Dear design office,

We sell instruments to working singers and accompanists. They keep asking for a right-handed twelve-string acoustic guitar that also plugs into an amplifier. Most twelve-strings tire them out, go out of adjustment within a few years, and need a workshop to put right. We'd like about 400 a year, as a middle-priced instrument.

It will live strung with an ordinary light twelve-string set (0.25 to 1.19 mm) at concert pitch. The strings should lie no more than 2.5 mm above the frets at the octave. When the instrument settles with age, a repairer must be able to restore that without ungluing anything. Tuning must hold when the player lets go of the peg. Players go up to the high G on the top pair, and they sit or stand through two-hour sets, so nothing should dig into the forearm.

It must fit our touring case, which is 1,120 mm long, 430 mm wide and 140 mm deep inside, and weigh no more than 2.5 kg. It is worn on a strap. Between sets it hangs by its head from our wall hangers, whose two padded arms leave a gap of 51 mm. It travels in vans and plays in heated halls, at roughly 35 to 65% humidity.

Plugged in, it takes a standard 6.35 mm guitar lead. Volume and tone must be adjustable while playing. Power is one standard 9 V block battery, lasting at least 40 hours of playing and changed without tools and with the strings on.

We have our own wood and finishing shops with computer-controlled machines. We also use the trade's usual outside firms for metalwork, plastics, electronics and instrument hardware, so you have a free hand there.

Kind regards

**Design reasoning**

**What the strings ask for**

Pull goes with the square of string length. A plain 0.25 mm string at E (330 Hz) over 631.8 mm pulls 0.000385 kg/m x (2 x 0.6318 m x 330 Hz)² = 67 N. The twelve average 88 N, so the guitar carries about 1,060 N all its life. The strings cross the saddle 11.9 mm above the top, so they also tip the bridge forward with 1,060 x 11.9 = 12.6 N·m. These two loads size the top, the bridge and the neck joint.

**Length, body and reach**

1. *Scale 631.8 mm.* A 648 mm scale would fit the case but pull 5% more, about 1,115 N, for no gain that the brief asks for.

2. *Neck joined at fret 12.* Joining at fret 14 adds 34 mm, which the case allows. It also moves the saddle from 176 to 210 mm from the tail, further from the widest part of the body at 143 mm. Fret 12 keeps the bridge in the broad part.

3. *Body 494 x 382 mm, 111 mm deep at the tail.* Scaled up to the case's 430 mm, it would have 27% more top and back for the same strings, and push the forearm further out.

4. *A cutaway for the high G.* G is fret 15, 50 mm past the body joint. The cutaway reaches 76 mm past it. Its upper edge is bevelled for the hand.

5. *A bevelled armrest.* The top's edge draws back by up to 10.5 mm under the forearm, and a 45 degree slope joins it to the side. That slope can't be cut into the rim itself, because the side and its lining are only 8 mm thick together. A solid mahogany block is let in instead.

**A top that moves but doesn't fold**

6. *Two long braces in a V.* Crossed braces would have to halve each other between bridge and soundhole. The V runs from tail block to cross brace and passes the 102 mm soundhole with 6.8 mm to spare. Its only cut is a 3 mm notch over the bridge plate.

7. *Braces 7 x 16 mm, spruce.* Suppose the two take all the tipping, as beams held at their ends. The larger share, ahead of the saddle, is 57%, or 3.6 N·m each. Over the plate 13 mm of height is left, a section modulus of 7 x 13²/6 = 197 mm³, so the stress is 18 MPa. A 10 mm brace would reach 63 MPa there, about the strength of clear spruce. The scooped ends, 3.3 mm high at 20 mm from the tip, reach 25 MPa by the same sum.

8. *Six pins for twelve strings.* Twelve pins in one row would stand 5.6 mm apart in 5.7 mm holes. Six at 11.2 mm leave 5.5 mm of wood between holes, and each holds a pair. Every string has its own narrow slot, too small for its ball end. The bridge is rosewood. Its middle 80 x 34 mm, less the holes, would alone carry the pull at under 0.5 MPa in the glue. The tipping adds 12,600/(80 x 34²/6) = 0.8 MPa of lift at the rear edge.

**A neck that can be reset**

9. *Bolted, not glued.* A glued dovetail fails the brief outright. Two M6 bolts pull the heel against a thin shim, and a third holds the tongue under the fingerboard's end. Sanding the heel shim's foot resets the angle; the tongue then needs a thicker shim. The strings pass 9.5 mm above the fingerboard's underside at the joint. With the pressure centred 5 mm below the heel shim's upper edge, the moment is 1,060 x 28 mm = 30 N·m, which puts about 500 N on the lower bolt.

10. *A two-way truss rod.* It corrects the neck's bow from the headstock, under a small cover. At fret 1 there is 5.8 mm of maple under its channel, and at the nut 4.6 mm under its barrel.

11. *Headstock scarfed on at 13 degrees.* Cut in one with the neck, it would need a board 56 mm thick, with grain running out at the crook. As a separate board its grain runs along it.

12. *Twelve geared tuners, six a side, 23 mm apart.* The 18:1 worm has a lead angle under 5 degrees, so it holds when released. The headstock flares from 47.6 mm at the nut to 64 mm, so the neck passes between the hanger's arms and the flare rests on them.

**Plugging in**

13. *Piezo elements behind the saddle; three knobs on the bass shoulder.* The knobs need only three 7.3 mm holes in the 2 mm side. A battery box there would need a large opening in the same thin wood.

14. *Battery and jack in the tail.* They pass through an 18 mm plywood block, which takes the plate's screws. The lid's latches are pinched by hand and lie to the sides, clear of the strap. The jack also carries the strap button.

**Making 400 a year**

- Top and back: two boards joined, thicknessed, then routed as one; spruce 3 mm, maple 2.5 mm.
- Sides: 2 mm maple, bent hot. The tightest bend is 20 mm outside, nine times the thickness inside.
- Blocks, armrest and cutaway bevel: routed from mahogany or plywood, with round inside corners.
- Braces: routed with the grain along them.
- Neck, heel and headstock: routed from maple boards, glued, then faired by sanding.
- Fingerboard, headstock veneer, bridge and rod cover: milled rosewood. Pins: turned rosewood.
- Nut and saddle: milled phenolic laminate. Inlays: cut acrylic.
- Tail plate and lid: printed in PA12, which avoids a mould with side cores at this number. Knobs: moulded TPE.
- Bought: tuners, truss rod, fret wire, kerfed linings, pickup, potentiometers, jack, inserts, screws and strap buttons.

Fret slots are cut with a 0.794 mm cutter, so the wire must be ordered with a 0.8 mm tang, 1.1 mm over the barbs.

**Order of assembly**

1. Glue the sides to the blocks; add shelf, linings, armrest and cutaway bevel.
2. Brace back and top; inlay the top; close the body; fit the trim, level and varnish.
3. Glue headstock and heel to the shaft; fit inserts, rod, fingerboard, inlays, frets and veneer; varnish; fit tuners, cover and nut.
4. Glue on the bridge. Set the shims and bolt on the neck through the soundhole.
5. Fit pickup, saddle and tail unit. Draw their leads out of the soundhole, plug them into the preamplifier, then fit it, the knobs and the second strap button, on the back below the heel.
6. String, pin and tune.

**Check against the brief**

- Light set at concert pitch: to be tested. The sums cover the braces, the bridge's glue and the bolts, but not the neck's bow, the inserts' hold in the maple or the heel's glue joint, at an estimated 1.7 MPa. Work these out before release.
- String height at the octave: 2.0 mm as drawn, against 2.5; what the pull adds must still be worked out.
- Reset without ungluing: met; 0.7 mm off the heel shim's foot lowers the strings by 158 x 0.7/66 = 1.7 mm.
- Tuning holds: met; the worm's angle is 4.8 degrees, and friction of 0.1 locks it up to 5.7.
- High G: met; the cutaway runs 26 mm past fret 15.
- Forearm: bevelled; comfort over two hours is to be tested.
- Case: met, 1,016 x 382 x 127 mm over end pin and bridge pins.
- Mass: met, about 2.2 kg.
- Hanger: met; its 51 mm gap passes the 47.6 mm nut, not the flare.
- Strap: to be tested. At the tail its pull goes through the jack, a 3 mm plastic plate and two small screws, whose stress must be worked out first.
- Lead and battery change: met, by item 14.
- Volume and tone: not shown; the preamplifier's circuit isn't in the model yet and must be designed.
- 40 hours: to be tested. Data sheets suggest 0.5 mA, and 0.55 Ah would then last 1,100 hours. Measure the first board.
- Humidity: to be tested. The top is drawn flat, without the slight arch that it could give up as it dries, and the cross brace is glued across its grain. It must be arched like the back.
- Vans: knocks and heat are to be tested.
- Price: not costed.

Three more points stay open. The second string on each side brushes the first tuner post, which must move outward. The scarf ends in feather edges, which must be backed while they are cut. Standard fret wire will not hold in these slots; to take it, they must be sawn at 0.58 mm.

design.py (build123d, millimetres) builds the pieces and their assembly, and ends with product, the parts list, where each made piece names the folder of its shop programs. Its other words: bodies: what moves as one, the first standing still; joins: how the copies of a body hold; joints: a tree, each at 0 in the pose drawn; holds_by: the pair that keeps a setting, or hand, or load; couples: gears, screws, belts and cables; cables: drawn only; order: each copy with the way it comes from, and how far; show: about six seconds of the product at work; stands: false if it is held, hung or bolted down; mounted: what a wall, door or bench holds; slack: loose by nature, but captive; in_place: wound, tied or threaded where it sits; yearly: how many are made in a year; spec: the ratings, loads, sizes and flows of such a product. Part 1 of 3:

FILE: design.py
"""Twelve-string acoustic-electric guitar: grand concert body, twelve frets clear, cutaway and armrest bevels."""
import math
from functools import cache

from build123d import *


# Body. x runs across (treble side +), y from the tail to the head, z out of the top's face.
BODY_L = 494
BODY_DEPTH = 111  # at the tail
BACK_SLOPE = 2.5  # the back rises toward the neck
DOME_R, DOME_FLAT = 3200, 32  # beside the blocks it is arched 4 across the grain, which it gives up in dry air
TOP_T, BACK_T, SIDE_T = 3, 2.5, 2
EDGE = 1.5  # chamfer round top and back
TRIM = 4  # side and purfling together
LINE_AT, LINE_T = 6, 0.75  # thin line: from the edge, width
GROOVE, INLAY_DEEP = 0.794, 1.2  # channel for a thin line, of a 1/32 inch cutter
LINING_T, LINING_H, LINING_WEB, LINING_KERF, KERF_PITCH = 6, 14, 1, 1.2, 7  # kerfed strip, which bends at its web
CUTAWAY_X = 31.5
# Each outline is a line laid round circles (x, y, radius; negative where hollow); the bass side is drawn at +x and mirrored.
TAIL, WAIST, HORN = (8, 258, 258), (166, 325, -56), (116.5, 404.5, 20)
LOWER_BOUT = ((0, 0, 0), TAIL, (58, 143, 133), (-16, 124, 208), WAIST)
UPPER_BOUT = ((71, 416, 68), (67, 425, 63), (30, BODY_L - 160, 160), (-CUTAWAY_X, BODY_L, 0))
CORNER = (CUTAWAY_X, BODY_L, 0)
BASS = (*LOWER_BOUT, *UPPER_BOUT)
TREBLE = (*LOWER_BOUT, HORN, (CUTAWAY_X + 52.5, 470, -52.5), CORNER)
# The top's face draws back from the sides at the two bevels.
BASS_FACE = ((0, 0, 0), TAIL, (31, 151, 149), (43, 147, 138), (21, 154, 160.5), WAIST, *UPPER_BOUT)
TREBLE_FACE = (*LOWER_BOUT, HORN, (73, 444, -34), (CUTAWAY_X + 90, 476, -90), CORNER)
ARMREST_FROM, ARMREST_TO = 31, 385  # along the side from the tail seam
ARMREST_DEEP, ARMREST_TONGUE = 14, 6
BEVEL_BLOCK = 10  # the bevel blocks reach this far in under the top
LEAN = 5  # below its bevel the cutaway leans in toward the heel
HOLE_Y, HOLE_D = 333.5, 102
ROSETTE = ((57.5, LINE_T), (60.5, 2.5), (64, LINE_T))  # radius and width of each ring
RING_ANGLE = 358  # each ring's joint lies at the fingerboard

# Inside the body
BLOCK_HALF, NECK_BLOCK_T, TAIL_BLOCK_T = 29, 26, 18
SHELF_T = 18
SHELF_Z = -TOP_T - SHELF_T  # also the underside of the cutaway's bevel block
HORN_BLOCK_W, HORN_BLOCK_T = 28, 11
BRACE_W, BRACE_H, BRACE_END, BRACE_TAPER, GLUE_LINE = 7, 14, 3, 60, 0.03
CROSS_Y, CROSS_L = 392, 257  # both ends are let into the linings
V_FROM, V_TO, V_H, V_REBATE = (17, 13), (70.5, 395), 16, 8  # from a rebate in the tail block to a notch in the cross brace
TONE_BARS = ((100, -8), (212, 6))  # place along the body, angle
TONE_BAR_L, TONE_BAR_W, TONE_BAR_H = 104, 5, 8
PLATE_W, PLATE_L, PLATE_T, PLATE_Y = 150, 58, 3, 159  # runs on 10 behind the bridge
HOLE_BRACE_W, HOLE_BRACE_L, HOLE_BRACE_Y = 94, 16, 266
STRIP_W, STRIP_T, STRIP_L = 6, 2, 58
STRIPS_AT = (405, 516)  # along the side from the tail seam
BACK_BRACE_ANGLE = -13.5
BACK_BRACES = ((-12, 111, 360), (16.5, 198, 348), (12.5, 295, 245), (-6, 403.5, 262))  # middle x, y, length; both ends are let into the linings

# Neck. Its origin is under the fingerboard at the body joint.
SCALE, FRETS = 631.8, 18
NUT_Y = SCALE / 2
NUT_W, JOINT_W = 47.6, 58.4  # width at the nut and at fret 12
BOARD_END, BOARD_T, BOARD_R = -103, 6.5, 381
ARCH = 7  # degrees of that radius to each side, more than the saddle spans
FRET_W, FRET_H, FRET_SLOT, FRET_BLIND = 2, 1, 1.8, 2
TANG, BARBS = 0.8, 1.1  # the wire is ordered with a wide tang, for slots of the 1/32 inch cutter in place of sawn ones of 0.58
TANG_W, TANG_H = 0.88, 1.5
NUT_T, NUT_H, NUT_SLOPE = 5.5, 8.6, 10
NECK_DEEP_1, NECK_DEEP_10 = 14.8, 15.8  # under the fingerboard at frets 1 and 10
# Sections round the crook and down the heel: middle (y, z), crest (y, z), half width
HEEL_ROWS = (((52, 2), (61, -17), 28.5), ((26, 2), (48, -22), 29), ((-2, 2), (40, -32), 29.3), ((-2, -24), (35.5, -45), 26.5),
             ((-2, -48), (33, -60), 23), ((-2, -71), (31, -76), 19.5), ((-2, -94), (29, -94), 16))
HEEL_JOINT, HEEL_END = -30, -80
DOWEL_D, DOWEL_L, DOWEL_DEEP, DOWELS = 8, 40, 20.5, ((-8, 23), (8, 23))  # set the heel square, and carry the pull across its joint
REGISTER_D, REGISTER_L, REGISTER_UP, REGISTER_HOLE, REGISTERS = 3, 8, 3, 3.1, ((10, -58), (-12, 200))  # pins that keep the fingerboard from sliding in the press
TONGUE_W, TONGUE_L, TONGUE_T, TONGUE_R, TONGUE_PLAY = 34, 78, 12, 5, 1.2  # under the fingerboard's end
PLAY = 0.2
HEEL_SHIM_T, TONGUE_SHIM_T = 1, 1.5  # the neck bears on these alone; the heel's may be 0.3 to 1.7 and stay hidden in its pocket
OVERSTAND = 0.5  # the fingerboard's end stands clear of the top in place of being let in
HEEL_SEAT, POCKET_Z = HEEL_SHIM_T - SIDE_T, OVERSTAND - TONGUE_T - TONGUE_SHIM_T
BOLTS_Z, TONGUE_BOLT_Y, BOLT_HOLE = (-42, -66), -41, 7
INSERT_L, INSERT_D, INSERT_CORE, INSERT_LEAD, INSERT_HOLE, INSERT_DEEP = 12, 12, 8.5, 3.5, 9.5, 15  # M6 insert for wood
ROD_L, ROD_W, ROD_H, BARREL_D, BARREL_L = 300, 6, 9, 7, 14  # two-way truss rod
ROD_SLOT, BARREL_SLOT, BARREL_DEEP = ROD_W + 0.1, BARREL_D + 0.1, ROD_H + 1
KEY_WAY = 46  # how far the rod's channel runs on up the headstock
INLAY_T, INLAY_POCKET, INLAY_PLAY = 1.5, 1.6, 0.15  # dark glue fills the play
INLAYS = {"Inlay": ((3, 5), 1, 1), "Middle inlay": ((7, 9, 12), 1.08, 0.9), "Short inlay": ((15, 17), 1.13, 0.75)}  # frets, stretch across and along
# Half outlines of the inlays; their points are rounded for the cutter
INLAY = ((0, 8.6), (2, 4.4), (0.7, 1.2), (3.6, 3.4), (7.6, 0.4), (10.6, 1), (10.6, -0.6), (7.2, -2.6), (3.8, 0.5), (2, -0.6), (3, -3.6), (1, -3.8), (0, -9.6))
ORNAMENT = ((0, 9.6), (1.9, 5.2), (0.5, 1), (4.2, 4), (8.4, 0.4), (11.4, 0.8), (11.4, -0.8), (7.6, -2.8), (4, 0.4), (1.4, -1.2), (3, -5.4), (5.4, -4.8),
            (5.4, -7.8), (3.6, -9.6), (1, -9.4), (0.7, -16), (1.6, -18.4), (0, -22.6))

# Headstock. Its origin is on the maple face behind the nut.
HEAD_ANGLE, HEAD_T, VENEER_T = 13, 12.5, 2
HIP, SHOULDER, PEAK = (32, 28), (39, 178), (13.5, 194)
FLARE_R, SHOULDER_R, CROWN_DIP = 52, 55, 1.5
RAMP_FROM, RAMP_TO = 16, -18  # the back of the headstock runs out into the neck
ORNAMENT_Y, ORNAMENT_T = 143, 1
POST_Y, POST_PITCH, POST_EDGE = 42.5, 23, 12.3
TUNER_HOLE, TUNER_RATIO, TUNER_EYE, TUNER_POST = 10, 18, 21.5, 26  # standard 10 mm hole of a sealed tuning machine
TUNER_DEEP, LUG, LUG_T = 10.5, (-8.5, 6.5), 2.5
MODULE, WORM_OFF, WORM_TURNS = 0.4, 6, 4  # the worm's lead is under 5 degrees, so it locks itself
BUTTON = ((17.2, 3, 3), (20, 3.1, 2.9), (23, 5.2, 3), (26, 8.2, 3.2), (29, 9.6, 3.2), (31.5, 8.9, 2.7), (33, 6, 1.6))  # from the post, half width, half thickness
SLEEVE_END, WASHER_T = 15.8, 1.3  # a nylon washer lies between the housing's sleeve and the button
BUTTON_TURNS = {-1: (5, 80, 58, 15, 95, 45), 1: (105, 60, 95, -28, -8, 10)}
PILOT, LUG_PILOT, COVER_PILOT, SCREW_HOLE, SCREW_SINK = 1.6, 8.5, 7.5, 2.4, 4.5  # the pilot holes' size and depths
COVER_T, COVER_FROM, COVER_TO, COVER_HALF, COVER_R = 2, 3.5, 57, 14, 7.5
COVER_SCREWS = ((0, 52), (-9.5, 11), (9.5, 11))

# Bridge. Its origin is on the top's face under the saddle's middle.
SADDLE_Y, SADDLE_ANGLE = 176, 3.7
BRIDGE_H, WING_H, WING_COVE, WING_EDGE = 8, 3.5, 20, 1
PLATEAU = (18, -12.5, 30)  # each wing is scooped round this circle
BRIDGE_FRONT, BRIDGE_REAR = 8, -36
WING = ((40, BRIDGE_FRONT), (73, 12.5), (82.5, -5), (81.5, -17), (68, -16), (55, -19.8), (35, -28.6))
LIP_FROM, LIP_H = -22, 5.5  # the bridge falls away behind the pins
SADDLE_L, SADDLE_T, SADDLE_SEAT, SADDLE_SLOT, SADDLE_LAND, SADDLE_R = 72, 3.2, 3, 3.175, 1.6, 1
STRING_H = 11.9  # over the top, at the saddle's middle; 2 over fret 12
NOTCH_W, NOTCH_DEEP, NOTCH_SLOPES = 1.587, 0.4, (-15, 35)  # each string's notch, of a 1/16 inch ball, falls to front and rear from a ridge
COMPENSATION = (4.5, 2.6, 3.6, 2, 2.8, 1.7, 2, 1.1, 2.1, 2.1, 1.1, 1.1)  # each string's length to that ridge, over the scale
PIN_PITCH, PIN_BEHIND = 11.2, 12.8
PIN_D, PIN_L, PIN_TAPER, PIN_HEAD, PIN_NECK, PIN_GRIP = 5.8, 22, 3, 7.6, 2, 0.03  # 3 degree bridge pin of 0.230 inch; its hole ends at 5, and passes a ball end
PIN_GROOVE, PIN_GROOVE_AT, PIN_GROOVE_END = 3.175, 1.3, 1.2  # width, floor from the axis, middle of its end
KEYHOLE_D, KEYHOLE_AT = 1.984, 2.5  # each string has its own 5/64 inch slot in the front of the pin's hole, too narrow for its ball
STRING_RAMP, STRING_RAMP_TO = 33, 7.8  # from there a ramp rises toward the saddle: the strings break at 25 to 38 degrees
PIEZO_D, PIEZO_HOLE, PIEZO_BEHIND = 5.9, 6.1, 4.3
PIEZO_CLEAR = 6.5  # through top and plate
GAUGES = (1.19, 0.69, 0.99, 0.46, 0.76, 0.3, 0.58, 0.25, 0.36, 0.36, 0.25, 0.25)  # light twelve-string set, from the bass side
STRING_PULL = 1060  # newtons, at pitch
NUT_PITCH, NUT_PAIR, SADDLE_PAIR, NUT_ACTION = 7.8, 2.4, 3, 0.15
NUT_VEE = 60  # strings thinner than the finest cutter lie in a vee

# Electrics and fittings
KNOBS_Z, KNOB_PITCH = -45, 19  # the three knobs stand in a row toward the back
KNOB_D, KNOB_H, KNOB_GAP, KNOB_RIBS = 15, 7.7, 0.5, 18
POT_BODY, POT_BUSH, POT_SHAFT, POT_HOLE, POT_WASHER = 10, 5, 10, 7.3, 1  # 9 mm potentiometer with an M7 bush
PANEL = POT_BODY + POT_WASHER + SIDE_T  # from the board to the side's outer face
KNOB_BORE, KNOB_SEAT = 5.6, POT_BODY + POT_SHAFT - PANEL - KNOB_GAP  # stretched over a splined 6 mm shaft
KNOB_HOLLOW = ((6.1, 0), (6, 3.6), (5, 5.4), (4, 5.9), (3.9, 2), (KNOB_BORE / 2, 2))
POT_PINS = ((-2.5, -7.5), (0, -7.5), (2.5, -7.5))
POT_LUGS = ((-4.8, 0), (4.8, 0))
PCB_L, PCB_W, PCB_T, PCB_Y = 54, 50, 1.6, -5
PICKUP_PLUG, HARNESS_PLUG = (-20, -24), (18, -24)
CLIPS_AT, LEAD_D = (98, 335, 503), 1.4  # cable clips, along the bass side from the tail seam

# Tail unit, strap button and the hanger's root
TAIL_Z = -55
OVAL_L, OVAL_W, OVAL_T, TAIL_SCREW_Y = 88, 46, 3, 38
JACK_Y, JACK_HOLE, JACK_NECK = -19, 9.7, 14.5  # socket for a 6.35 mm plug; its mouth stands clear of the end pin, so the plug seats
JACK_WASHER, JACK_NUT, END_PIN_L = 0.6, 2.4, 8
BAY_W, BAY_L, BAY_DEEP, BAY_Y, BAY_WALL = 18.5, 27.5, 60.2, 15, 1.5  # 9 V battery, IEC 6LR61
BATTERY_L, PAD_T = 51.7, 10  # the longest, with its snap clip on; it squeezes the foam pad by 30%, the shortest by 10%
LATCH_W, LATCH_T, LATCH_L, LATCH_X, LATCH_TAB, BARB, LEDGE = 9, 2, 15, 16, 4.5, 0.8, -OVAL_T - 0.4
BOX_W, BOX_L, LID_W, LID_T, LID_PLAY = 2 * (LATCH_X + BAY_WALL), BAY_L + 2 * BAY_WALL, BAY_W + 2 * LATCH_T, 1.5, 0.4
LEAD_X = -12.5  # where the battery's leads leave the bay
TAIL_POCKET, TAIL_PILOT = (37, 63, 3.5), 2
STRAP_AT, STRAP_H = (-12, BODY_L - 15), 10  # on the back, below the heel
STRAP_HOLE, STRAP_PILOT, STRAP_DEEP = 3.6, 2.5, 18
HOOK_D, HOOK_AT, WALL = 14.5, 16, -120  # wall hanger: arms, where they meet the headstock's flare (degrees)

BACK = Plane(Location((0, 0, BACK_T - BODY_DEPTH), (BACK_SLOPE, 0, 0)))  # inner face of the back, along its middle
NECK = Pos(0, BODY_L, OVERSTAND)
HEAD = Location((0, NUT_Y + NUT_T, 0), (-HEAD_ANGLE, 0, 0))
SCARF = HEAD * Pos(0, 0, -HEAD_T)  # the headstock's back runs on under the first fret, where the shaft is glued to it
BRIDGE = Pos(0, SADDLE_Y, 0)
SADDLE = Location((0, 0, SADDLE_SEAT), SADDLE_ANGLE)
CHORD = Rot(0, 0, -30)  # lays the armrest along the grain of its blank
TAIL_PLATE = Plane((0, 0, TAIL_Z), x_dir=(1, 0, 0), z_dir=(0, -1, 0))
STRAP = BACK.location * Location((*STRAP_AT, -BACK_T), (180, 0, 0))
LOW = (Align.CENTER, Align.CENTER, Align.MIN)
HIGH = (Align.CENTER, Align.CENTER, Align.MAX)


def tan(degrees):
    return math.tan(math.radians(degrees))


@cache
def runs(path):
    """The straights and arcs of an outline: (distance from its start, length, x, y, heading, radius or 0)."""
    rows, s = [], 0
    for (x, y, r), (x1, y1, r1) in zip(path, path[1:]):
        span = math.hypot(x1 - x, y1 - y)
        heading = math.atan2(y1 - y, x1 - x) - math.asin((r1 - r) / span)
        if rows:
            was = rows[-1][4]
            heading = was + math.remainder(heading - was, math.tau)
            rows.append((s, r * (heading - was), x + r * math.sin(was), y - r * math.cos(was), was, r))
            s += rows[-1][1]
        rows.append((s, math.sqrt(span**2 - (r1 - r) ** 2), x + r * math.sin(heading), y - r * math.cos(heading), heading, 0))
        s += rows[-1][1]
    return rows


def length(path):
    return sum(run[1] for run in runs(path))


def leaves(path, circle):
    """How far along the outline it leaves that circle."""
    return runs(path)[2 * path.index(circle)][0]


def station(path, s, inset=0, z=0):
    """A plane on the outline at distance s: x along it, y toward the back, z into the body."""
    start, _, x, y, was, r = [run for run in runs(path) if run[0] <= max(s, 0)][-1]
    heading = was + (s - start) / r if r else was
    along, inward = Vector(math.cos(heading), math.sin(heading)), Vector(-math.sin(heading), math.cos(heading))
    step = (Vector(-math.sin(was), math.cos(was)) - inward) * r if r else along * (s - start)
    return Plane(Vector(x, y, z) + step + inward * inset, x_dir=along, z_dir=inward)


def track(path, inset, start, end):
    """The edges of a stretch of an outline."""
    marks = [start, *(run[0] for run in runs(path)[1:] if start + 0.01 < run[0] < end - 0.01), end]
    trios = [[station(path, s, inset).origin for s in (a, (a + b) / 2, b)] for a, b in zip(marks, marks[1:])]
    return [Edge.make_line(a, b) if (m * 2 - a - b).length < 1e-6 else Edge.make_three_point_arc(a, m, b) for a, m, b in trios]


def between(outer, inner):
    return Face(Wire([*outer, Edge.make_line(outer[-1] @ 1, inner[-1] @ 1), *inner[::-1], Edge.make_line(inner[0] @ 0, outer[0] @ 0)]))


def prism(face, low, high):
    return Solid.extrude(face.moved(Pos(0, 0, low)), (0, 0, high - low))


def wall(path, inset, thick, start, end, low=-BODY_DEPTH - 10, high=0):
    """A strip standing along a stretch of an outline."""
    return prism(between(track(path, inset, start, end), track(path, inset + thick, start, end)), low, high)


def half_plan(path, inset, start, end):
    """The face between a stretch of an outline and the centre line."""
    edges = track(path, inset, start, end)
    a, b = edges[0] @ 0, edges[-1] @ 1
    corners = [b, Vector(0, b.Y), Vector(0, a.Y), a]
    return Face(Wire([*edges, *(Edge.make_line(p, q) for p, q in zip(corners, corners[1:]) if (p - q).length > 1e-6)]))


def bevel(path, start, end, deep):
    """What the 45 degree edge of the top's face takes away."""
    corners = [station(path, start, EDGE + 1, 1), station(path, start, EDGE - deep, -deep), station(path, start, EDGE - deep, 1)]
    return Solid.sweep(Face(Wire.make_polygon([c.origin for c in corners])), Wire(track(path, EDGE, start, end)))


def smooth(half, across=1, along=1):
    """A symmetric outline with every corner of its polygon rounded as far as its sides allow."""
    points = [Vector(x * across, y * along) for x, y in (*half, *((-x, y) for x, y in half[-2:0:-1]))]
    arcs = []
    for a, p, b in zip(points[-1:] + points, points, points[1:] + points[:1]):
        reach = 0.5 * min((a - p).length, (b - p).length)
        arcs.append(Edge.make_tangent_arc(p + (a - p).normalized() * reach, p - a, p + (b - p).normalized() * reach))
    lines = [Edge.make_line(a @ 1, b @ 0) for a, b in zip(arcs, arcs[1:] + arcs[:1]) if (a @ 1 - b @ 0).length > 1e-6]
    return Face(Wire(arcs + lines))


def bass(shape):
    return shape.mirror(Plane.YZ)


def on_side(side, s, z):
    """A place inside the bass (-1) or treble (1) side: x toward the back, z outward."""
    p = station(TREBLE if side > 0 else BASS, s, SIDE_T)
    return Plane((side * p.origin.X, p.origin.Y, z), x_dir=(0, 0, -1), z_dir=(-side * p.z_dir.X, -p.z_dir.Y, 0)).location


HORN_IN, HORN_OUT = runs(TREBLE)[2 * TREBLE.index(HORN) - 1][0], leaves(TREBLE, HORN)
HORN_FLAT = runs(TREBLE)[2 * TREBLE.index(HORN)][1]
PIVOT = station(TREBLE, HORN_OUT, 0, SHELF_Z).location
LEANED = PIVOT * Rot(0, 0, -LEAN) * PIVOT.inverse()
HORN_MIDDLE = station(TREBLE, (HORN_IN + HORN_OUT) / 2, SIDE_T + HORN_BLOCK_T).location * Rot(180, 0, 0)
BASS_MIDDLE = length(BASS) - CUTAWAY_X  # where the bass side crosses the centre line
FACE_MIDDLE = length(BASS_FACE) - CUTAWAY_X
TRIM_END, FACE_END = FACE_MIDDLE - TONGUE_W / 2 - 2, length(TREBLE_FACE) - SIDE_T
LINING_END, CUTAWAY_END = BASS_MIDDLE - BLOCK_HALF - 1, length(TREBLE) - NECK_BLOCK_T - 1.5
LININGS = {"Bass top lining": (ARMREST_TO, LINING_END), "Treble top lining": (ARMREST_FROM, HORN_IN), "Bass back lining": (ARMREST_FROM, LINING_END),
           "Treble back lining": (ARMREST_FROM, HORN_IN), "Cutaway lining": (HORN_OUT, CUTAWAY_END)}
ARMREST_END = ARMREST_TO + length(BASS_FACE) - length(BASS)  # along the top's face
SHELF_X, SHELF_FROM = CUTAWAY_X - BEVEL_BLOCK, CROSS_Y + BRACE_W / 2
INNER_L = BODY_L - SIDE_T
CONTROLS = on_side(-1, leaves(BASS, UPPER_BOUT[1]) + 7.7, KNOBS_Z) * Pos(0, 0, SIDE_T - PANEL)  # on the board's face
POTS = [Pos(k * KNOB_PITCH, 0, 0) for k in (-1, 0, 1)]
HEEL_FACE = Location((0, HEEL_SEAT, 0), (90, 0, 0))  # z toward the neck block
CROSS_BRACE = Location((0, CROSS_Y, -TOP_T), (0, 180, 0))
BACK_BRACES_AT = [BACK.location * Location((x, y), BACK_BRACE_ANGLE) for x, y, _ in BACK_BRACES]
V_ANGLE, V_L = math.degrees(math.atan2(V_TO[0] - V_FROM[0], V_TO[1] - V_FROM[1])), math.dist(V_FROM, V_TO)
PINS = [(x, x * tan(SADDLE_ANGLE) - PIN_BEHIND) for x in ((k - 2.5) * PIN_PITCH for k in range(6))]
PIEZOS = [(Rot(0, 0, SADDLE_ANGLE) * Pos(k * 2 * PIN_PITCH, -PIEZO_BEHIND)).position for k in (-1, 0, 1)]
EDGE_ANGLE = math.degrees(math.atan2(SHOULDER[0] - HIP[0], SHOULDER[1] - HIP[1]))
TUNERS = [(side, Location((side * (HIP[0] - POST_EDGE + (y - HIP[1]) * tan(EDGE_ANGLE)), y, -HEAD_T), (0, 0, 90 - side * (90 + EDGE_ANGLE))))
          for side in (-1, 1) for y in (POST_Y + k * POST_PITCH for k in range(6))]


def fret_y(n):
    return NUT_Y - SCALE * (1 - 2 ** (-n / 12))


def inlay_y(n):
    return (fret_y(n) + fret_y(n - 1)) / 2


def half_width(y):
    return (JOINT_W + (NUT_W - JOINT_W) * y / NUT_Y) / 2


def string_x(k, pitch, pair):
    return (k // 2 - 2.5) * pitch + (k % 2 - 0.5) * pair


def fall(x):
    """How far the fingerboard's radius falls from its crown."""
    return BOARD_R - math.sqrt(BOARD_R**2 - x**2)


def rise(x):
    """How far the back has come up toward the top, beside its middle."""
    return DOME_R - math.sqrt(DOME_R**2 - max(abs(x) - DOME_FLAT, 0) ** 2)

def saddle_ridges():
    """Where each string leaves the saddle, from the bridge's origin."""
    return [(x, BODY_L + NUT_Y - SCALE - more - SADDLE_Y, STRING_H - fall(x)) for k, more in enumerate(COMPENSATION) for x in [string_x(k, PIN_PITCH, SADDLE_PAIR)]]


def ramp_ends():
    """Where each string's ramp comes out on the bridge's face."""
    return [(string_x(k, PIN_PITCH, SADDLE_PAIR), PINS[k // 2][1] + STRING_RAMP_TO, BRIDGE_H) for k in range(12)]


def keyholes():
    return [(x, y - STRING_RAMP_TO + KEYHOLE_AT) for x, y, _ in ramp_ends()]


def pin_radius(below):
    """Of the pin's taper, below the bridge's face."""
    return PIN_D / 2 - below * tan(PIN_TAPER / 2)


def arched(crown):
    """The plane from which a section is turned across the fingerboard's radius."""
    return Plane(Location((0, 0, crown - BOARD_R), (0, -ARCH, 0)) * Pos(0, 0, BOARD_R) * Plane.YZ.location)


def lug(side):
    return Pos(LUG[0], -side * LUG[1])


# ---- Body


def tongue_pocket():
    with BuildSketch() as pocket:
        with Locations((0, BODY_L)):
            RectangleRounded(TONGUE_W + 2 * TONGUE_PLAY, 2 * (TONGUE_L + TONGUE_PLAY), TONGUE_R + TONGUE_PLAY)
    return pocket.face()


def bridge_holes(piezo):
    """One taper runs through bridge, top and plate, so that all three bear the pin."""
    deep = BRIDGE_H + TOP_T + PLATE_T + 1
    with BuildPart() as holes:
        with Locations(*[(*place, BRIDGE_H + 1) for place in PINS]):
            Cone(pin_radius(deep) - PIN_GRIP, pin_radius(-1) - PIN_GRIP, deep + 1, align=HIGH)
        with Locations(*keyholes()):
            Cylinder(KEYHOLE_D / 2, 2 * deep)
        with Locations(*PIEZOS):
            Cylinder(piezo / 2, 2 * deep)
    return holes.part


def top_outline():
    with BuildSketch() as outline:
        add([bass(half_plan(BASS_FACE, TRIM, 0, FACE_MIDDLE)), half_plan(TREBLE_FACE, TRIM, 0, FACE_END)])
        add(tongue_pocket(), mode=Mode.SUBTRACT)
        with Locations((0, HOLE_Y)):
            Circle(HOLE_D / 2, mode=Mode.SUBTRACT)
    return outline.face()


def make_top():
    with BuildPart() as top:
        add(prism(top_outline(), -TOP_T, 0))
        add(bass(wall(BASS_FACE, LINE_AT - GROOVE / 2, GROOVE, 0, FACE_MIDDLE, -INLAY_DEEP, 1)), mode=Mode.SUBTRACT)
        add(wall(TREBLE_FACE, LINE_AT - GROOVE / 2, GROOVE, 0, FACE_END + 1, -INLAY_DEEP, 1), mode=Mode.SUBTRACT)
        with BuildSketch(Plane((0, HOLE_Y, 0))):
            for radius, wide in ROSETTE[::-1]:
                Circle(radius + (wide + GROOVE - LINE_T) / 2)
                Circle(radius - (wide + GROOVE - LINE_T) / 2, mode=Mode.SUBTRACT)
        extrude(amount=-INLAY_DEEP, mode=Mode.SUBTRACT)
        add(BRIDGE * bridge_holes(PIEZO_CLEAR), mode=Mode.SUBTRACT)
    return top.part


def dome_section(lift, stretch=1):
    """Across the back: what lies outside its inner face, once that is lifted into the body."""
    with BuildSketch() as section:
        with BuildLine():
            flat = Line((0, lift), (DOME_FLAT * stretch, lift))
            arc = JernArc(flat @ 1, (1, 0), DOME_R * stretch**2 - lift, 4)
            Polyline(arc @ 1, ((arc @ 1).X, -BODY_DEPTH), (0, -BODY_DEPTH))
            mirror(about=Plane.YZ)
        make_face()
    return section.face()


@cache
def dome(lift=0):
    return BACK.location * Solid.extrude(Plane.XZ.offset(20) * dome_section(lift), (0, BODY_L + 40, 0))


def make_back():
    # Two bookmatched boards, glued before they are cut; the seam has no strip over it
    beyond = station(TREBLE, HORN_OUT).from_local_coords((200, 0, 0))
    bouts, cutaway = track(TREBLE, 0, 0, HORN_OUT), track(TREBLE, 0, HORN_OUT + HORN_FLAT, length(TREBLE) + 20)
    with BuildPart() as back:
        add(prism(Face(Wire([*bouts, *Wire.make_polygon([bouts[-1] @ 1, beyond, (beyond.X, 0), (0, 0)], close=False).edges()])), -BODY_DEPTH - 10, -60))
        add(LEANED * prism(Face(Wire([*cutaway, *Wire.make_polygon([cutaway[-1] @ 1, (beyond.X, BODY_L + 20), beyond, cutaway[0] @ 0], close=False).edges()])), -BODY_DEPTH - 10, -60))
        Box(BODY_L, BODY_L, 3 * BODY_DEPTH, align=(Align.MIN, Align.MIN, Align.CENTER), mode=Mode.INTERSECT)
        add(bass(prism(half_plan(BASS, 0, 0, BASS_MIDDLE), -BODY_DEPTH - 10, -60)))
        add(dome() - dome(-BACK_T), mode=Mode.INTERSECT)
        chamfer(back_rim(back.part, -1), EDGE)
        with Locations(STRAP):
            Cylinder(STRAP_HOLE / 2, 3 * BACK_T, mode=Mode.SUBTRACT)
    return strip(BACK.to_local_coords(back.part))


def back_rim(back, side):
    """The edges round its inner (1) or outer (-1) face, without the long ones where its arcs begin."""
    faces = back.faces().filter_by(lambda face: side * face.normal_at().Z > 0.95)
    return [edge for face in faces for edge in face.outer_wire().edges() if edge.length < BODY_L / 2]


def tail_opening():
    with BuildPart() as opening:
        with BuildSketch(TAIL_PLATE.offset(1)):
            SlotOverall(OVAL_L + 2 * PLAY, OVAL_W + 2 * PLAY, rotation=90)
        extrude(amount=-1 - OVAL_T)
    return opening.part


@cache
def bass_side_blank():
    with BuildPart() as side:
        add(bass(wall(BASS, 0, SIDE_T, 0, length(BASS))))
        add(dome(), mode=Mode.SUBTRACT)
        add(LEANED * Solid.make_box(30, 40, 2 * BODY_DEPTH, Plane((CUTAWAY_X, BODY_L - 20, -1.5 * BODY_DEPTH))), mode=Mode.SUBTRACT)
        add(bass(wall(BASS, -1, SIDE_T + 2, ARMREST_FROM, ARMREST_TO, -ARMREST_DEEP, 1)), mode=Mode.SUBTRACT)
        add(tail_opening(), mode=Mode.SUBTRACT)
        # The heel's pocket. Its offcut stays taped in, and guards the narrow strip beside the cutaway, until the side is glued to the neck block
        add(NECK * HEEL_FACE * prism(Face(heel_outline().outer_wire().offset_2d(PLAY)), -SIDE_T, SIDE_T), mode=Mode.SUBTRACT)
        with Locations(*[CONTROLS * pot * Pos(0, 0, POT_BODY) for pot in POTS]):
            Cylinder(POT_HOLE / 2, 10, mode=Mode.SUBTRACT)
    return side.part


def make_bass_side():
    with BuildPart() as side:
        add(bass_side_blank())
        for start, end in ((-1, ARMREST_FROM + 1), (ARMREST_TO - 1, BASS_MIDDLE)):
            add(bass(bevel(BASS, start, end, EDGE + 1)), mode=Mode.SUBTRACT)
    return side.part


@cache
def treble_side_blank():
    with BuildPart() as side:
        add(wall(TREBLE, 0, SIDE_T, 0, HORN_OUT + HORN_FLAT))
        add(LEANED * wall(TREBLE, 0, SIDE_T, HORN_OUT + 2, length(TREBLE) + 10))
        add(dome(), mode=Mode.SUBTRACT)
        split(bisect_by=Plane.XZ.offset(-INNER_L))
        add(wall(TREBLE, -6, 14, HORN_OUT, length(TREBLE) + 10, SHELF_Z, 20), mode=Mode.SUBTRACT)
        add(tail_opening(), mode=Mode.SUBTRACT)
    return side.part


def make_treble_side():
    with BuildPart() as side:
        add(treble_side_blank())
        add(bevel(TREBLE, -1, HORN_OUT + 1, EDGE + 1), mode=Mode.SUBTRACT)
    return side.part


def armrest_outline():
    return between(track(BASS, 0, ARMREST_FROM, ARMREST_TO), track(BASS_FACE, BEVEL_BLOCK, ARMREST_FROM, ARMREST_END))


def make_armrest():
    # Let into the bass side; its ledge carries the top and its tongue lies inside the side. Solid, without a veneer
    with BuildPart() as armrest:
        add(prism(armrest_outline(), -ARMREST_DEEP - ARMREST_TONGUE, 0))
        add(wall(BASS, -1, SIDE_T + 1, ARMREST_FROM - 1, ARMREST_TO + 1, high=-ARMREST_DEEP), mode=Mode.SUBTRACT)
        add(wall(BASS_FACE, SIDE_T, BEVEL_BLOCK, ARMREST_FROM - 1, ARMREST_END + 1, -TOP_T, 1), mode=Mode.SUBTRACT)
        add(bevel(BASS_FACE, ARMREST_FROM - 1, ARMREST_END + 1, ARMREST_DEEP), mode=Mode.SUBTRACT)
    return strip(CHORD * bass(armrest.part))


def cutaway_outline():
    return between(track(TREBLE, 0, HORN_OUT, length(TREBLE) - SIDE_T), track(TREBLE_FACE, BEVEL_BLOCK, HORN_OUT, FACE_END))


def make_cutaway_bevel():
    with BuildPart() as block:
        add(prism(cutaway_outline(), SHELF_Z, 0))
        add(wall(TREBLE_FACE, SIDE_T, BEVEL_BLOCK, HORN_OUT - 1, FACE_END + 1, -TOP_T, 1), mode=Mode.SUBTRACT)
        add(bevel(TREBLE_FACE, HORN_OUT - 1, FACE_END + 1, ARMREST_DEEP), mode=Mode.SUBTRACT)
    return block.part


def strip(solid):
    with BuildPart() as piece:
        add(solid)
    return piece.part


def make_bass_purfling():
    return strip(bass(wall(BASS_FACE, SIDE_T, TRIM - SIDE_T, 0, TRIM_END, -TOP_T)))


def make_treble_purfling():
    return strip(wall(TREBLE_FACE, SIDE_T, TRIM - SIDE_T, 0, FACE_END, -TOP_T))


def make_bass_line():
    return strip(bass(wall(BASS_FACE, LINE_AT - LINE_T / 2, LINE_T, 0, TRIM_END, -INLAY_DEEP)))


def make_treble_line():
    return strip(wall(TREBLE_FACE, LINE_AT - LINE_T / 2, LINE_T, 0, FACE_END, -INLAY_DEEP))


def make_rosette(k):
    radius, wide = ROSETTE[k]
    with BuildPart() as ring:
        with BuildSketch(Plane.XZ), Locations((radius, -INLAY_DEEP / 2)):
            Rectangle(wide, INLAY_DEEP)
        revolve(axis=Axis.Z, revolution_arc=RING_ANGLE)
    return ring.part


def kerfed(path, start, end):
    """A strip inside a side, sawn nearly through from its free face."""
    with BuildPart() as lining:
        add(wall(path, SIDE_T, LINING_T, start, end))
        with Locations(*[station(path, s, SIDE_T + LINING_WEB) for s in range(int(start) + KERF_PITCH, int(end) - 3, KERF_PITCH)]):
            Box(LINING_KERF, 3 * BODY_DEPTH, LINING_T, align=LOW, mode=Mode.SUBTRACT)
    return lining.part


def top_lining(solid):
    with BuildPart() as lining:
        add(solid)
        with Locations((0, 0, -TOP_T)):
            Box(BODY_L, 2 * BODY_L, LINING_H, align=HIGH, mode=Mode.INTERSECT)
        add(CROSS_BRACE * make_cross_brace(), mode=Mode.SUBTRACT)
    return lining.part


def back_lining(solid):
    with BuildPart() as lining:
        add(solid)
        add(dome(LINING_H) - dome(), mode=Mode.INTERSECT)
        add([place * make_back_brace(k, -1) for k, place in enumerate(BACK_BRACES_AT)], mode=Mode.SUBTRACT)
    return lining.part


def make_bass_top_lining():
    return top_lining(bass(kerfed(BASS, *LININGS["Bass top lining"])))


def make_treble_top_lining():
    return top_lining(kerfed(TREBLE, *LININGS["Treble top lining"]))


def make_bass_back_lining():
    return back_lining(bass(kerfed(BASS, *LININGS["Bass back lining"])))


def make_treble_back_lining():
    return back_lining(kerfed(TREBLE, *LININGS["Treble back lining"]))


def make_cutaway_lining():
    return back_lining(LEANED * kerfed(TREBLE, *LININGS["Cutaway lining"]))


def make_neck_block():
    with BuildPart() as block:
        with Locations((-BLOCK_HALF, INNER_L, SHELF_Z)):
            Box(BLOCK_HALF + CUTAWAY_X, NECK_BLOCK_T, BODY_DEPTH, align=(Align.MIN, Align.MAX, Align.MAX))
        split(bisect_by=BACK)
        split(bisect_by=Plane(LEANED * Plane.YZ.offset(CUTAWAY_X - SIDE_T).location), keep=Keep.BOTTOM)
        with Locations(*[Location((0, INNER_L, z + OVERSTAND), (90, 0, 0)) for z in BOLTS_Z]):
            Cylinder(BOLT_HOLE / 2, 3 * NECK_BLOCK_T, mode=Mode.SUBTRACT)
        with Locations(STRAP):
            Cylinder(STRAP_PILOT / 2, STRAP_DEEP, align=HIGH, mode=Mode.SUBTRACT)
    return block.part


def make_shelf():
    with BuildPart() as shelf:
        with Locations((-BLOCK_HALF, SHELF_FROM, SHELF_Z)):
            Box(BLOCK_HALF + SHELF_X, INNER_L - SHELF_FROM, SHELF_T, align=Align.MIN)
        add(prism(tongue_pocket(), POCKET_Z, 0), mode=Mode.SUBTRACT)
        with Locations((0, BODY_L + TONGUE_BOLT_Y)):
            Cylinder(BOLT_HOLE / 2, 3 * SHELF_T, mode=Mode.SUBTRACT)
    return shelf.part


def make_tail_block():
    with BuildPart() as block:
        half = prism(half_plan(BASS, SIDE_T, 0, 4 * BLOCK_HALF), -BODY_DEPTH, -TOP_T)
        add([half, bass(half)])
        Box(2 * BLOCK_HALF, SIDE_T + TAIL_BLOCK_T, 3 * BODY_DEPTH, align=(Align.CENTER, Align.MIN, Align.CENTER), mode=Mode.INTERSECT)
        split(bisect_by=BACK)
        with Locations((0, SIDE_T + TAIL_BLOCK_T, -TOP_T)):
            Box(3 * BLOCK_HALF, 2 * V_REBATE, 2 * BRACE_END, mode=Mode.SUBTRACT)
        add(tail_opening(), mode=Mode.SUBTRACT)
        with BuildSketch(TAIL_PLATE):
            RectangleRounded(*TAIL_POCKET)
            with GridLocations(0, 2 * TAIL_SCREW_Y, 1, 2):
                Circle(TAIL_PILOT / 2)
        extrude(amount=-2 * TAIL_BLOCK_T, mode=Mode.SUBTRACT)
    return block.part


def make_horn_block():
    """Stands in the horn, where no lining can be bent tightly enough."""
    radius, x = HORN[2] - SIDE_T, HORN_MIDDLE.position.X
    seat = BACK.location * Location((x, 0, rise(x) + GLUE_LINE), (0, -math.degrees(math.asin((x - DOME_FLAT) / DOME_R)), 0))
    with BuildPart() as block:
        with BuildSketch(Plane.XZ.offset(TOP_T)):
            with Locations((0, HORN_BLOCK_T - radius)):
                Circle(radius)
            Rectangle(HORN_BLOCK_W, 2 * HORN_BLOCK_T, align=(Align.CENTER, Align.MIN), mode=Mode.INTERSECT)
        extrude(amount=BODY_DEPTH)
        split(bisect_by=Plane(HORN_MIDDLE.inverse() * seat))
    return block.part


def brace(long, wide=BRACE_W, high=BRACE_H, taper=BRACE_TAPER, ends=(0, 0), cuts=()):
    """Lies along x with its glue face on z = 0, and is scooped toward both ends, whose last fifth is level for its seat."""
    with BuildPart() as bar:
        with BuildSketch(Plane.XZ):
            with BuildLine():
                for side, lift in zip((-1, 1), ends):
                    tip, level, full = (side * (long / 2 - back) for back in (0, taper / 5, taper))
                    Polyline((0, 0), (tip, 0), (tip, BRACE_END + lift), (level, BRACE_END + lift))
                    TangentArc((level, BRACE_END + lift), (full, high), tangent=(-side, 0))
                    Line((full, high), (0, high))
            make_face()
            for cut in cuts:
                add(cut, mode=Mode.SUBTRACT)
        extrude(amount=wide / 2, both=True)
    return bar.part


def brace_notch(x, long, deep):
    """With room for the slant of the V and for the cutter's corners."""
    with BuildSketch() as notch, Locations((x, 0)):
        RectangleRounded(long + 5, 2 * deep, 1.7)
    return notch.face()


def make_v_brace():
    """Notched over the bridge plate."""
    return brace(V_L, high=V_H, cuts=[brace_notch(V_L * ((PLATE_Y - V_FROM[1]) / (V_TO[1] - V_FROM[1]) - 0.5), PLATE_L, PLATE_T)])


def make_cross_brace():
    """Notched over the ends of the V."""
    return brace(CROSS_L, taper=CROSS_L / 2 - V_TO[0] - BRACE_W, cuts=[brace_notch(side * (V_TO[0] - (V_TO[1] - CROSS_Y) * tan(V_ANGLE)), BRACE_W, BRACE_END) for side in (-1, 1)])


def make_tone_bar():
    return brace(TONE_BAR_L, TONE_BAR_W, TONE_BAR_H, BRACE_TAPER / 2)


def make_back_brace(k, lift=GLUE_LINE):
    """Its glue face holds the back's arch."""
    x, _, long = BACK_BRACES[k]
    stretch = 1 / math.cos(math.radians(BACK_BRACE_ANGLE))
    return brace(long, ends=[rise(x + side * long / 2 / stretch) for side in (-1, 1)], cuts=[Pos(-x * stretch, 0) * dome_section(lift, stretch)])


def make_soundhole_brace():
    with BuildPart() as bar:
        Box(HOLE_BRACE_W, HOLE_BRACE_L, PLATE_T, align=HIGH)
    return bar.part


def make_bridge_plate():
    with BuildPart() as plate:
        with BuildSketch(Plane.XY.offset(-TOP_T)), Locations((0, PLATE_Y - SADDLE_Y)):
            RectangleRounded(PLATE_W, PLATE_L, 6)
        extrude(amount=-PLATE_T)
        add(bridge_holes(PIEZO_CLEAR), mode=Mode.SUBTRACT)
    return plate.part


def make_side_strip():
    with BuildPart() as piece:
        Box(STRIP_L, STRIP_W, STRIP_T, align=(Align.MIN, Align.CENTER, Align.MAX))
    return piece.part


# ---- Neck


@cache
def neck_form():
    """Shaft, crook and heel as one carved shape, through oval sections."""
    deep = lambda y: NECK_DEEP_10 + (NECK_DEEP_1 - NECK_DEEP_10) * (y - fret_y(10)) / (fret_y(1) - fret_y(10))
    rows = [((y, 2), (y, -deep(y)), half_width(y) + 0.15) for y in range(350, 79, -45)] + list(HEEL_ROWS)
    sections = []
    for middle, crest, half in rows:
        centre, down = Vector(0, *middle), Vector(0, *crest) - Vector(0, *middle)
        oval = Edge.make_spline([centre + Vector(half * math.cos(a), 0, 0) + down * math.sin(a) for a in map(math.radians, range(-30, 211, 15))], parameters=list(range(17)))
        sections.append(Wire([oval, Edge.make_line(oval @ 1, oval @ 0)]))
    with BuildPart() as form:
        add(Solid.make_loft(sections))
        with Locations((0, HEEL_SEAT, 0)):
            Box(2 * JOINT_W, 2 * NUT_Y, -HEEL_END, align=(Align.CENTER, Align.MIN, Align.MAX), mode=Mode.INTERSECT)
    return form.part


def heel_outline():
    """The face with which neck and heel go into the side."""
    return HEEL_FACE.inverse() * neck_form().faces().sort_by(Axis.Y)[0]

def head_outline(start):
    with BuildSketch() as outline:
        with BuildLine():
            Polyline((0, start), (NUT_W / 2 + start / 12, start))
            if start:
                Line((NUT_W / 2 + start / 12, start), (NUT_W / 2, 0))
            RadiusArc((NUT_W / 2, 0), HIP, FLARE_R)
            Line(HIP, SHOULDER)
            RadiusArc(SHOULDER, PEAK, SHOULDER_R)
            mirror(about=Plane.YZ)
            SagittaArc(PEAK, (-PEAK[0], PEAK[1]), CROWN_DIP)
        make_face()
    return outline.face()


def rod_channel():
    with BuildSketch() as channel, Locations((0, NUT_Y - ROD_L - 2.5)):
        RectangleRounded(ROD_SLOT, ROD_L + 2.5 + NUT_T + KEY_WAY, 2.5, align=(Align.CENTER, Align.MIN))
    return channel.face()


def barrel_pocket():
    with BuildSketch() as pocket, Locations((0, NUT_Y - BARREL_L / 2)):
        RectangleRounded(BARREL_SLOT, BARREL_L + 4, 2.5)
    return pocket.face()


def tongue_outline():
    """With the round corners that the cutter leaves at its root."""
    with BuildSketch() as tongue:
        with BuildLine():
            root = TONGUE_W / 2 + 4
            FilletPolyline((-root, HEEL_SEAT), (-TONGUE_W / 2, HEEL_SEAT), (-TONGUE_W / 2, -TONGUE_L), (TONGUE_W / 2, -TONGUE_L), (TONGUE_W / 2, HEEL_SEAT), (root, HEEL_SEAT), radius=(3.3, TONGUE_R, TONGUE_R, 3.3))
            Polyline((root, HEEL_SEAT), (root, 5), (-root, 5), (-root, HEEL_SEAT))
        make_face()
    return tongue.face()


def rod_room():
    return [prism(rod_channel(), -ROD_H, 1), prism(barrel_pocket(), -BARREL_DEEP, 1)]


@cache
def neck_carving():
    with BuildPart() as neck:
        add(neck_form())
        split(bisect_by=Plane(SCARF), keep=Keep.BOTTOM)
        split(bisect_by=Plane.XY.offset(HEEL_JOINT))
        add(prism(tongue_outline(), -TONGUE_T, 0))
    return neck.part


def make_neck():
    with BuildPart() as neck:
        add(neck_carving())
        add(rod_room(), mode=Mode.SUBTRACT)
        with Locations((0, TONGUE_BOLT_Y)):
            Cylinder(INSERT_HOLE / 2, 3 * TONGUE_T, mode=Mode.SUBTRACT)
        with Locations(*REGISTERS):
            Cylinder(REGISTER_HOLE / 2, 2 * (REGISTER_L - REGISTER_UP), mode=Mode.SUBTRACT)
        with Locations(*[(*at, HEEL_JOINT) for at in DOWELS]):
            Cylinder(DOWEL_D / 2, 2 * DOWEL_DEEP, mode=Mode.SUBTRACT)
    return neck.part


@cache
def head_carving():
    """One board with the grain along it. The scarf is glued face down, on a bar in the rod's channel, which lines it up."""
    with BuildPart() as head:
        with BuildSketch(Plane.YZ):
            Polygon((RAMP_TO, 0), (RAMP_TO, -8), (RAMP_FROM, -HEAD_T), (PEAK[1] + 1, -HEAD_T), (PEAK[1] + 1, 0), align=None)
        extrude(amount=NUT_W, both=True)
        add(prism(head_outline(RAMP_TO), -2 * HEAD_T, 1), mode=Mode.INTERSECT)
        add(HEAD.inverse() * neck_form().split(Plane(SCARF)))
        split(bisect_by=Plane.XY, keep=Keep.BOTTOM)
        split(bisect_by=Plane(HEAD.inverse()), keep=Keep.BOTTOM)
    return head.part


def make_headstock():
    with BuildPart() as head:
        add(head_carving())
        add([HEAD.inverse() * room for room in rod_room()], mode=Mode.SUBTRACT)
        with Locations(*[place for _, place in TUNERS]):
            Cylinder(TUNER_HOLE / 2, 3 * HEAD_T, mode=Mode.SUBTRACT)
        with Locations(*[place * lug(side) for side, place in TUNERS]):
            Cylinder(PILOT / 2, LUG_PILOT, align=LOW, mode=Mode.SUBTRACT)
        with Locations(*COVER_SCREWS):
            Cylinder(PILOT / 2, COVER_PILOT, align=HIGH, mode=Mode.SUBTRACT)
    return head.part


@cache
def heel_carving():
    with BuildPart() as heel:
        add(neck_form())
        split(bisect_by=Plane.XY.offset(HEEL_JOINT), keep=Keep.BOTTOM)
    return heel.part


def make_heel():
    with BuildPart() as heel:
        add(heel_carving())
        with Locations(*[(*at, HEEL_JOINT) for at in DOWELS]):
            Cylinder(DOWEL_D / 2, 2 * DOWEL_DEEP, mode=Mode.SUBTRACT)
        with Locations(*[HEEL_FACE * Pos(0, z) for z in BOLTS_Z]):
            Cylinder(INSERT_HOLE / 2, INSERT_DEEP, align=HIGH, mode=Mode.SUBTRACT)
    return heel.part


def make_heel_shim():
    # The two shims are sanded to the taper that sets the neck's angle; drawn flat
    with BuildPart() as shim:
        with BuildSketch():
            add(heel_outline())
            split(bisect_by=Plane.XZ.offset(TONGUE_T + TONGUE_SHIM_T))
            with Locations(*[(0, z) for z in BOLTS_Z]):
                Circle(BOLT_HOLE / 2 + 0.5, mode=Mode.SUBTRACT)
        extrude(amount=HEEL_SHIM_T, dir=(0, 0, 1))
    return shim.part


def make_tongue_shim():
    with BuildPart() as shim:
        with BuildSketch():
            RectangleRounded(TONGUE_W + 2 * (TONGUE_PLAY - PLAY), TONGUE_L - SIDE_T, TONGUE_R + TONGUE_PLAY, align=(Align.CENTER, Align.MIN))
            with Locations((0, TONGUE_L + TONGUE_BOLT_Y)):
                Circle(BOLT_HOLE / 2 + 0.5, mode=Mode.SUBTRACT)
        extrude(amount=-TONGUE_SHIM_T)
    return shim.part


def inlay_outline(name):
    return smooth(INLAY, *INLAYS[name][1:])


def inlay_pocket(outline):
    return Face(outline.outer_wire().offset_2d(INLAY_PLAY))


def slot_half(n):
    """The fret slots stop short of the edges, which hides the tangs."""
    return half_width(fret_y(n)) - FRET_BLIND


def cambered(radius):
    """The cylinder of the fingerboard's camber, whose crown lies at z = 0."""
    return Solid.make_cylinder(radius, 4 * NUT_Y, Plane((0, -2 * NUT_Y, -BOARD_R), x_dir=(0, 0, -1), z_dir=(0, 1, 0)))


def blade(long, wide, deep):
    with BuildPart() as cut:
        with BuildSketch(Plane.XY.offset(1)):
            SlotOverall(long, wide)
        extrude(amount=-BOARD_T)
        add(cambered(BOARD_R - deep), mode=Mode.SUBTRACT)
    return cut.part


def make_fingerboard():
    with BuildPart() as board:
        with BuildSketch():
            Polygon((half_width(BOARD_END), BOARD_END), (NUT_W / 2, NUT_Y), (-NUT_W / 2, NUT_Y), (-half_width(BOARD_END), BOARD_END), align=None)
        extrude(amount=BOARD_T + 1)
        add(Pos(0, 0, BOARD_T) * cambered(BOARD_R), mode=Mode.INTERSECT)
        add([Pos(0, fret_y(n), BOARD_T) * blade(2 * slot_half(n), GROOVE, FRET_SLOT) for n in range(1, FRETS + 1)], mode=Mode.SUBTRACT)
        add([Pos(0, inlay_y(n)) * prism(inlay_pocket(inlay_outline(name)), BOARD_T - INLAY_POCKET, BOARD_T + 1) for name in INLAYS for n in INLAYS[name][0]], mode=Mode.SUBTRACT)
        with Locations(*REGISTERS):
            Cylinder(REGISTER_HOLE / 2, REGISTER_UP + 0.5, align=LOW, mode=Mode.SUBTRACT)
    return board.part


def make_inlay(name):
    return strip(prism(inlay_outline(name), 0, INLAY_T))


def make_ornament():
    return strip(prism(smooth(ORNAMENT), 0, ORNAMENT_T))


def make_fret(n):
    """Fret wire, bought radiused and cut to length; its ends are bevelled."""
    half = half_width(fret_y(n))
    with BuildPart() as fret:
        with BuildSketch(arched(0)):
            Circle(FRET_W / 2)
            Rectangle(2 * FRET_W, FRET_W, align=(Align.CENTER, Align.MAX), mode=Mode.SUBTRACT)
        revolve(axis=Axis((0, 0, -BOARD_R), (0, 1, 0)), revolution_arc=2 * ARCH)
        with BuildSketch(Plane.XZ):
            Polygon((half, -4), (half, -fall(half)), (half - 2, 3 - fall(half)), (2 - half, 3 - fall(half)), (-half, -fall(half)), (-half, -4), align=None)
        extrude(amount=FRET_W, both=True, mode=Mode.INTERSECT)
        add(blade(2 * slot_half(n), TANG_W, TANG_H) & cambered(BOARD_R + FRET_H / 2))
    return fret.part


def nut_slots():
    """Place and width of each slot, and the height of its string's underside at the front."""
    return [(x, round(d + 0.1, 1), BOARD_T + FRET_H + NUT_ACTION - fall(x)) for k, d in enumerate(GAUGES) for x in [string_x(k, NUT_PITCH, NUT_PAIR)]]


def make_nut():
    with BuildPart() as nut:
        Box(NUT_W, NUT_T, NUT_H + 1, align=(Align.CENTER, Align.MIN, Align.MIN))
        add(Location((0, 0, NUT_H), (-NUT_SLOPE, 0, 0)) * cambered(BOARD_R), mode=Mode.INTERSECT)
        for (x, wide, floor), d in zip(nut_slots(), GAUGES):
            with BuildSketch(Plane(Location((x, 0, floor), (90 - NUT_SLOPE, 0, 0)))):
                if wide > GROOVE:
                    Rectangle(wide, 4, align=(Align.CENTER, Align.MIN))
                else:
                    Polygon((0, -d / 2), (2 * tan(NUT_VEE / 2), 2 - d / 2), (-2 * tan(NUT_VEE / 2), 2 - d / 2), align=None)
            extrude(amount=2 * NUT_T, both=True, mode=Mode.SUBTRACT)
    return nut.part


def key_slot():
    with BuildSketch() as slot, Locations((0, (KEY_WAY + 8) / 2)):
        SlotOverall(KEY_WAY - 4, BARREL_D + 1, rotation=90)
    return slot.face()


def make_veneer():
    with BuildPart() as veneer:
        with BuildSketch():
            add(head_outline(0))
            with Locations(*[(place.position.X, place.position.Y) for _, place in TUNERS]):
                Circle(TUNER_HOLE / 2, mode=Mode.SUBTRACT)
            with Locations(*COVER_SCREWS):
                Circle(SCREW_HOLE / 2, mode=Mode.SUBTRACT)
            add(key_slot(), mode=Mode.SUBTRACT)
        extrude(amount=VENEER_T)
        add(Pos(0, ORNAMENT_Y) * prism(inlay_pocket(smooth(ORNAMENT)), VENEER_T - ORNAMENT_T, VENEER_T + 1), mode=Mode.SUBTRACT)
    return veneer.part


def make_rod_cover():
    with BuildPart() as cover:
        with BuildSketch() as outline:
            with BuildLine():
                Polyline((COVER_R, COVER_TO - COVER_R), (COVER_HALF, COVER_FROM), (-COVER_HALF, COVER_FROM), (-COVER_R, COVER_TO - COVER_R))
                ThreePointArc((-COVER_R, COVER_TO - COVER_R), (0, COVER_TO), (COVER_R, COVER_TO - COVER_R))
            make_face()
            fillet(outline.vertices().group_by(Axis.Y)[0], 4)
        extrude(amount=COVER_T, dir=(0, 0, 1))
        with Locations(*[(*at, COVER_T) for at in COVER_SCREWS]):
            CounterSinkHole(SCREW_HOLE / 2, SCREW_SINK / 2, counter_sink_angle=90)
    return cover.part


# ---- Bridge


def bridge_outline():
    with BuildSketch() as outline:
        with BuildLine():
            Line((0, BRIDGE_FRONT), WING[0])
            TangentArc(*WING[:2], tangent=(1, 0))
            ThreePointArc(*WING[1:4])
            ThreePointArc(*WING[3:6])
            Line(*WING[5:])
            TangentArc((0, BRIDGE_REAR), WING[-1], tangent=(1, 0))
            mirror(about=Plane.YZ)
        make_face()
    return outline.face()


@cache
def bridge_carving():
    x, y, radius = PLATEAU
    with BuildPart() as scoop:
        with BuildSketch(Plane.XZ.rotated((0, 0, -80))):
            with BuildLine():
                TangentArc((radius + WING_COVE, WING_H), (radius, BRIDGE_H), tangent=(-1, 0))
                Polyline((radius, BRIDGE_H), (radius, BRIDGE_H + 1), (3 * radius, BRIDGE_H + 1), (3 * radius, WING_H), (radius + WING_COVE, WING_H))
            make_face()
        revolve(axis=Axis.Z, revolution_arc=160)
    with BuildPart() as bridge:
        add(prism(bridge_outline(), 0, BRIDGE_H))
        add([Pos(x, y) * scoop.part, Location((-x, y), 180) * scoop.part], mode=Mode.SUBTRACT)
        with BuildSketch(Plane.YZ):
            with BuildLine():
                TangentArc((LIP_FROM, BRIDGE_H), (BRIDGE_REAR - 1, LIP_H), tangent=(-1, 0))
                Polyline((BRIDGE_REAR - 1, LIP_H), (BRIDGE_REAR - 1, BRIDGE_H + 1), (LIP_FROM, BRIDGE_H + 1), (LIP_FROM, BRIDGE_H))
            make_face()
        extrude(amount=3 * radius, both=True, mode=Mode.SUBTRACT)
        chamfer([e for e in bridge.edges() if abs(e.center().X) > WING[1][0] + 5 and abs(e.center().Z - WING_H) < 0.01], WING_EDGE)
    return bridge.part


def saddle_slot():
    with BuildSketch() as slot:
        SlotOverall(SADDLE_L + PLAY, SADDLE_SLOT, rotation=SADDLE_ANGLE)
    return slot.face()
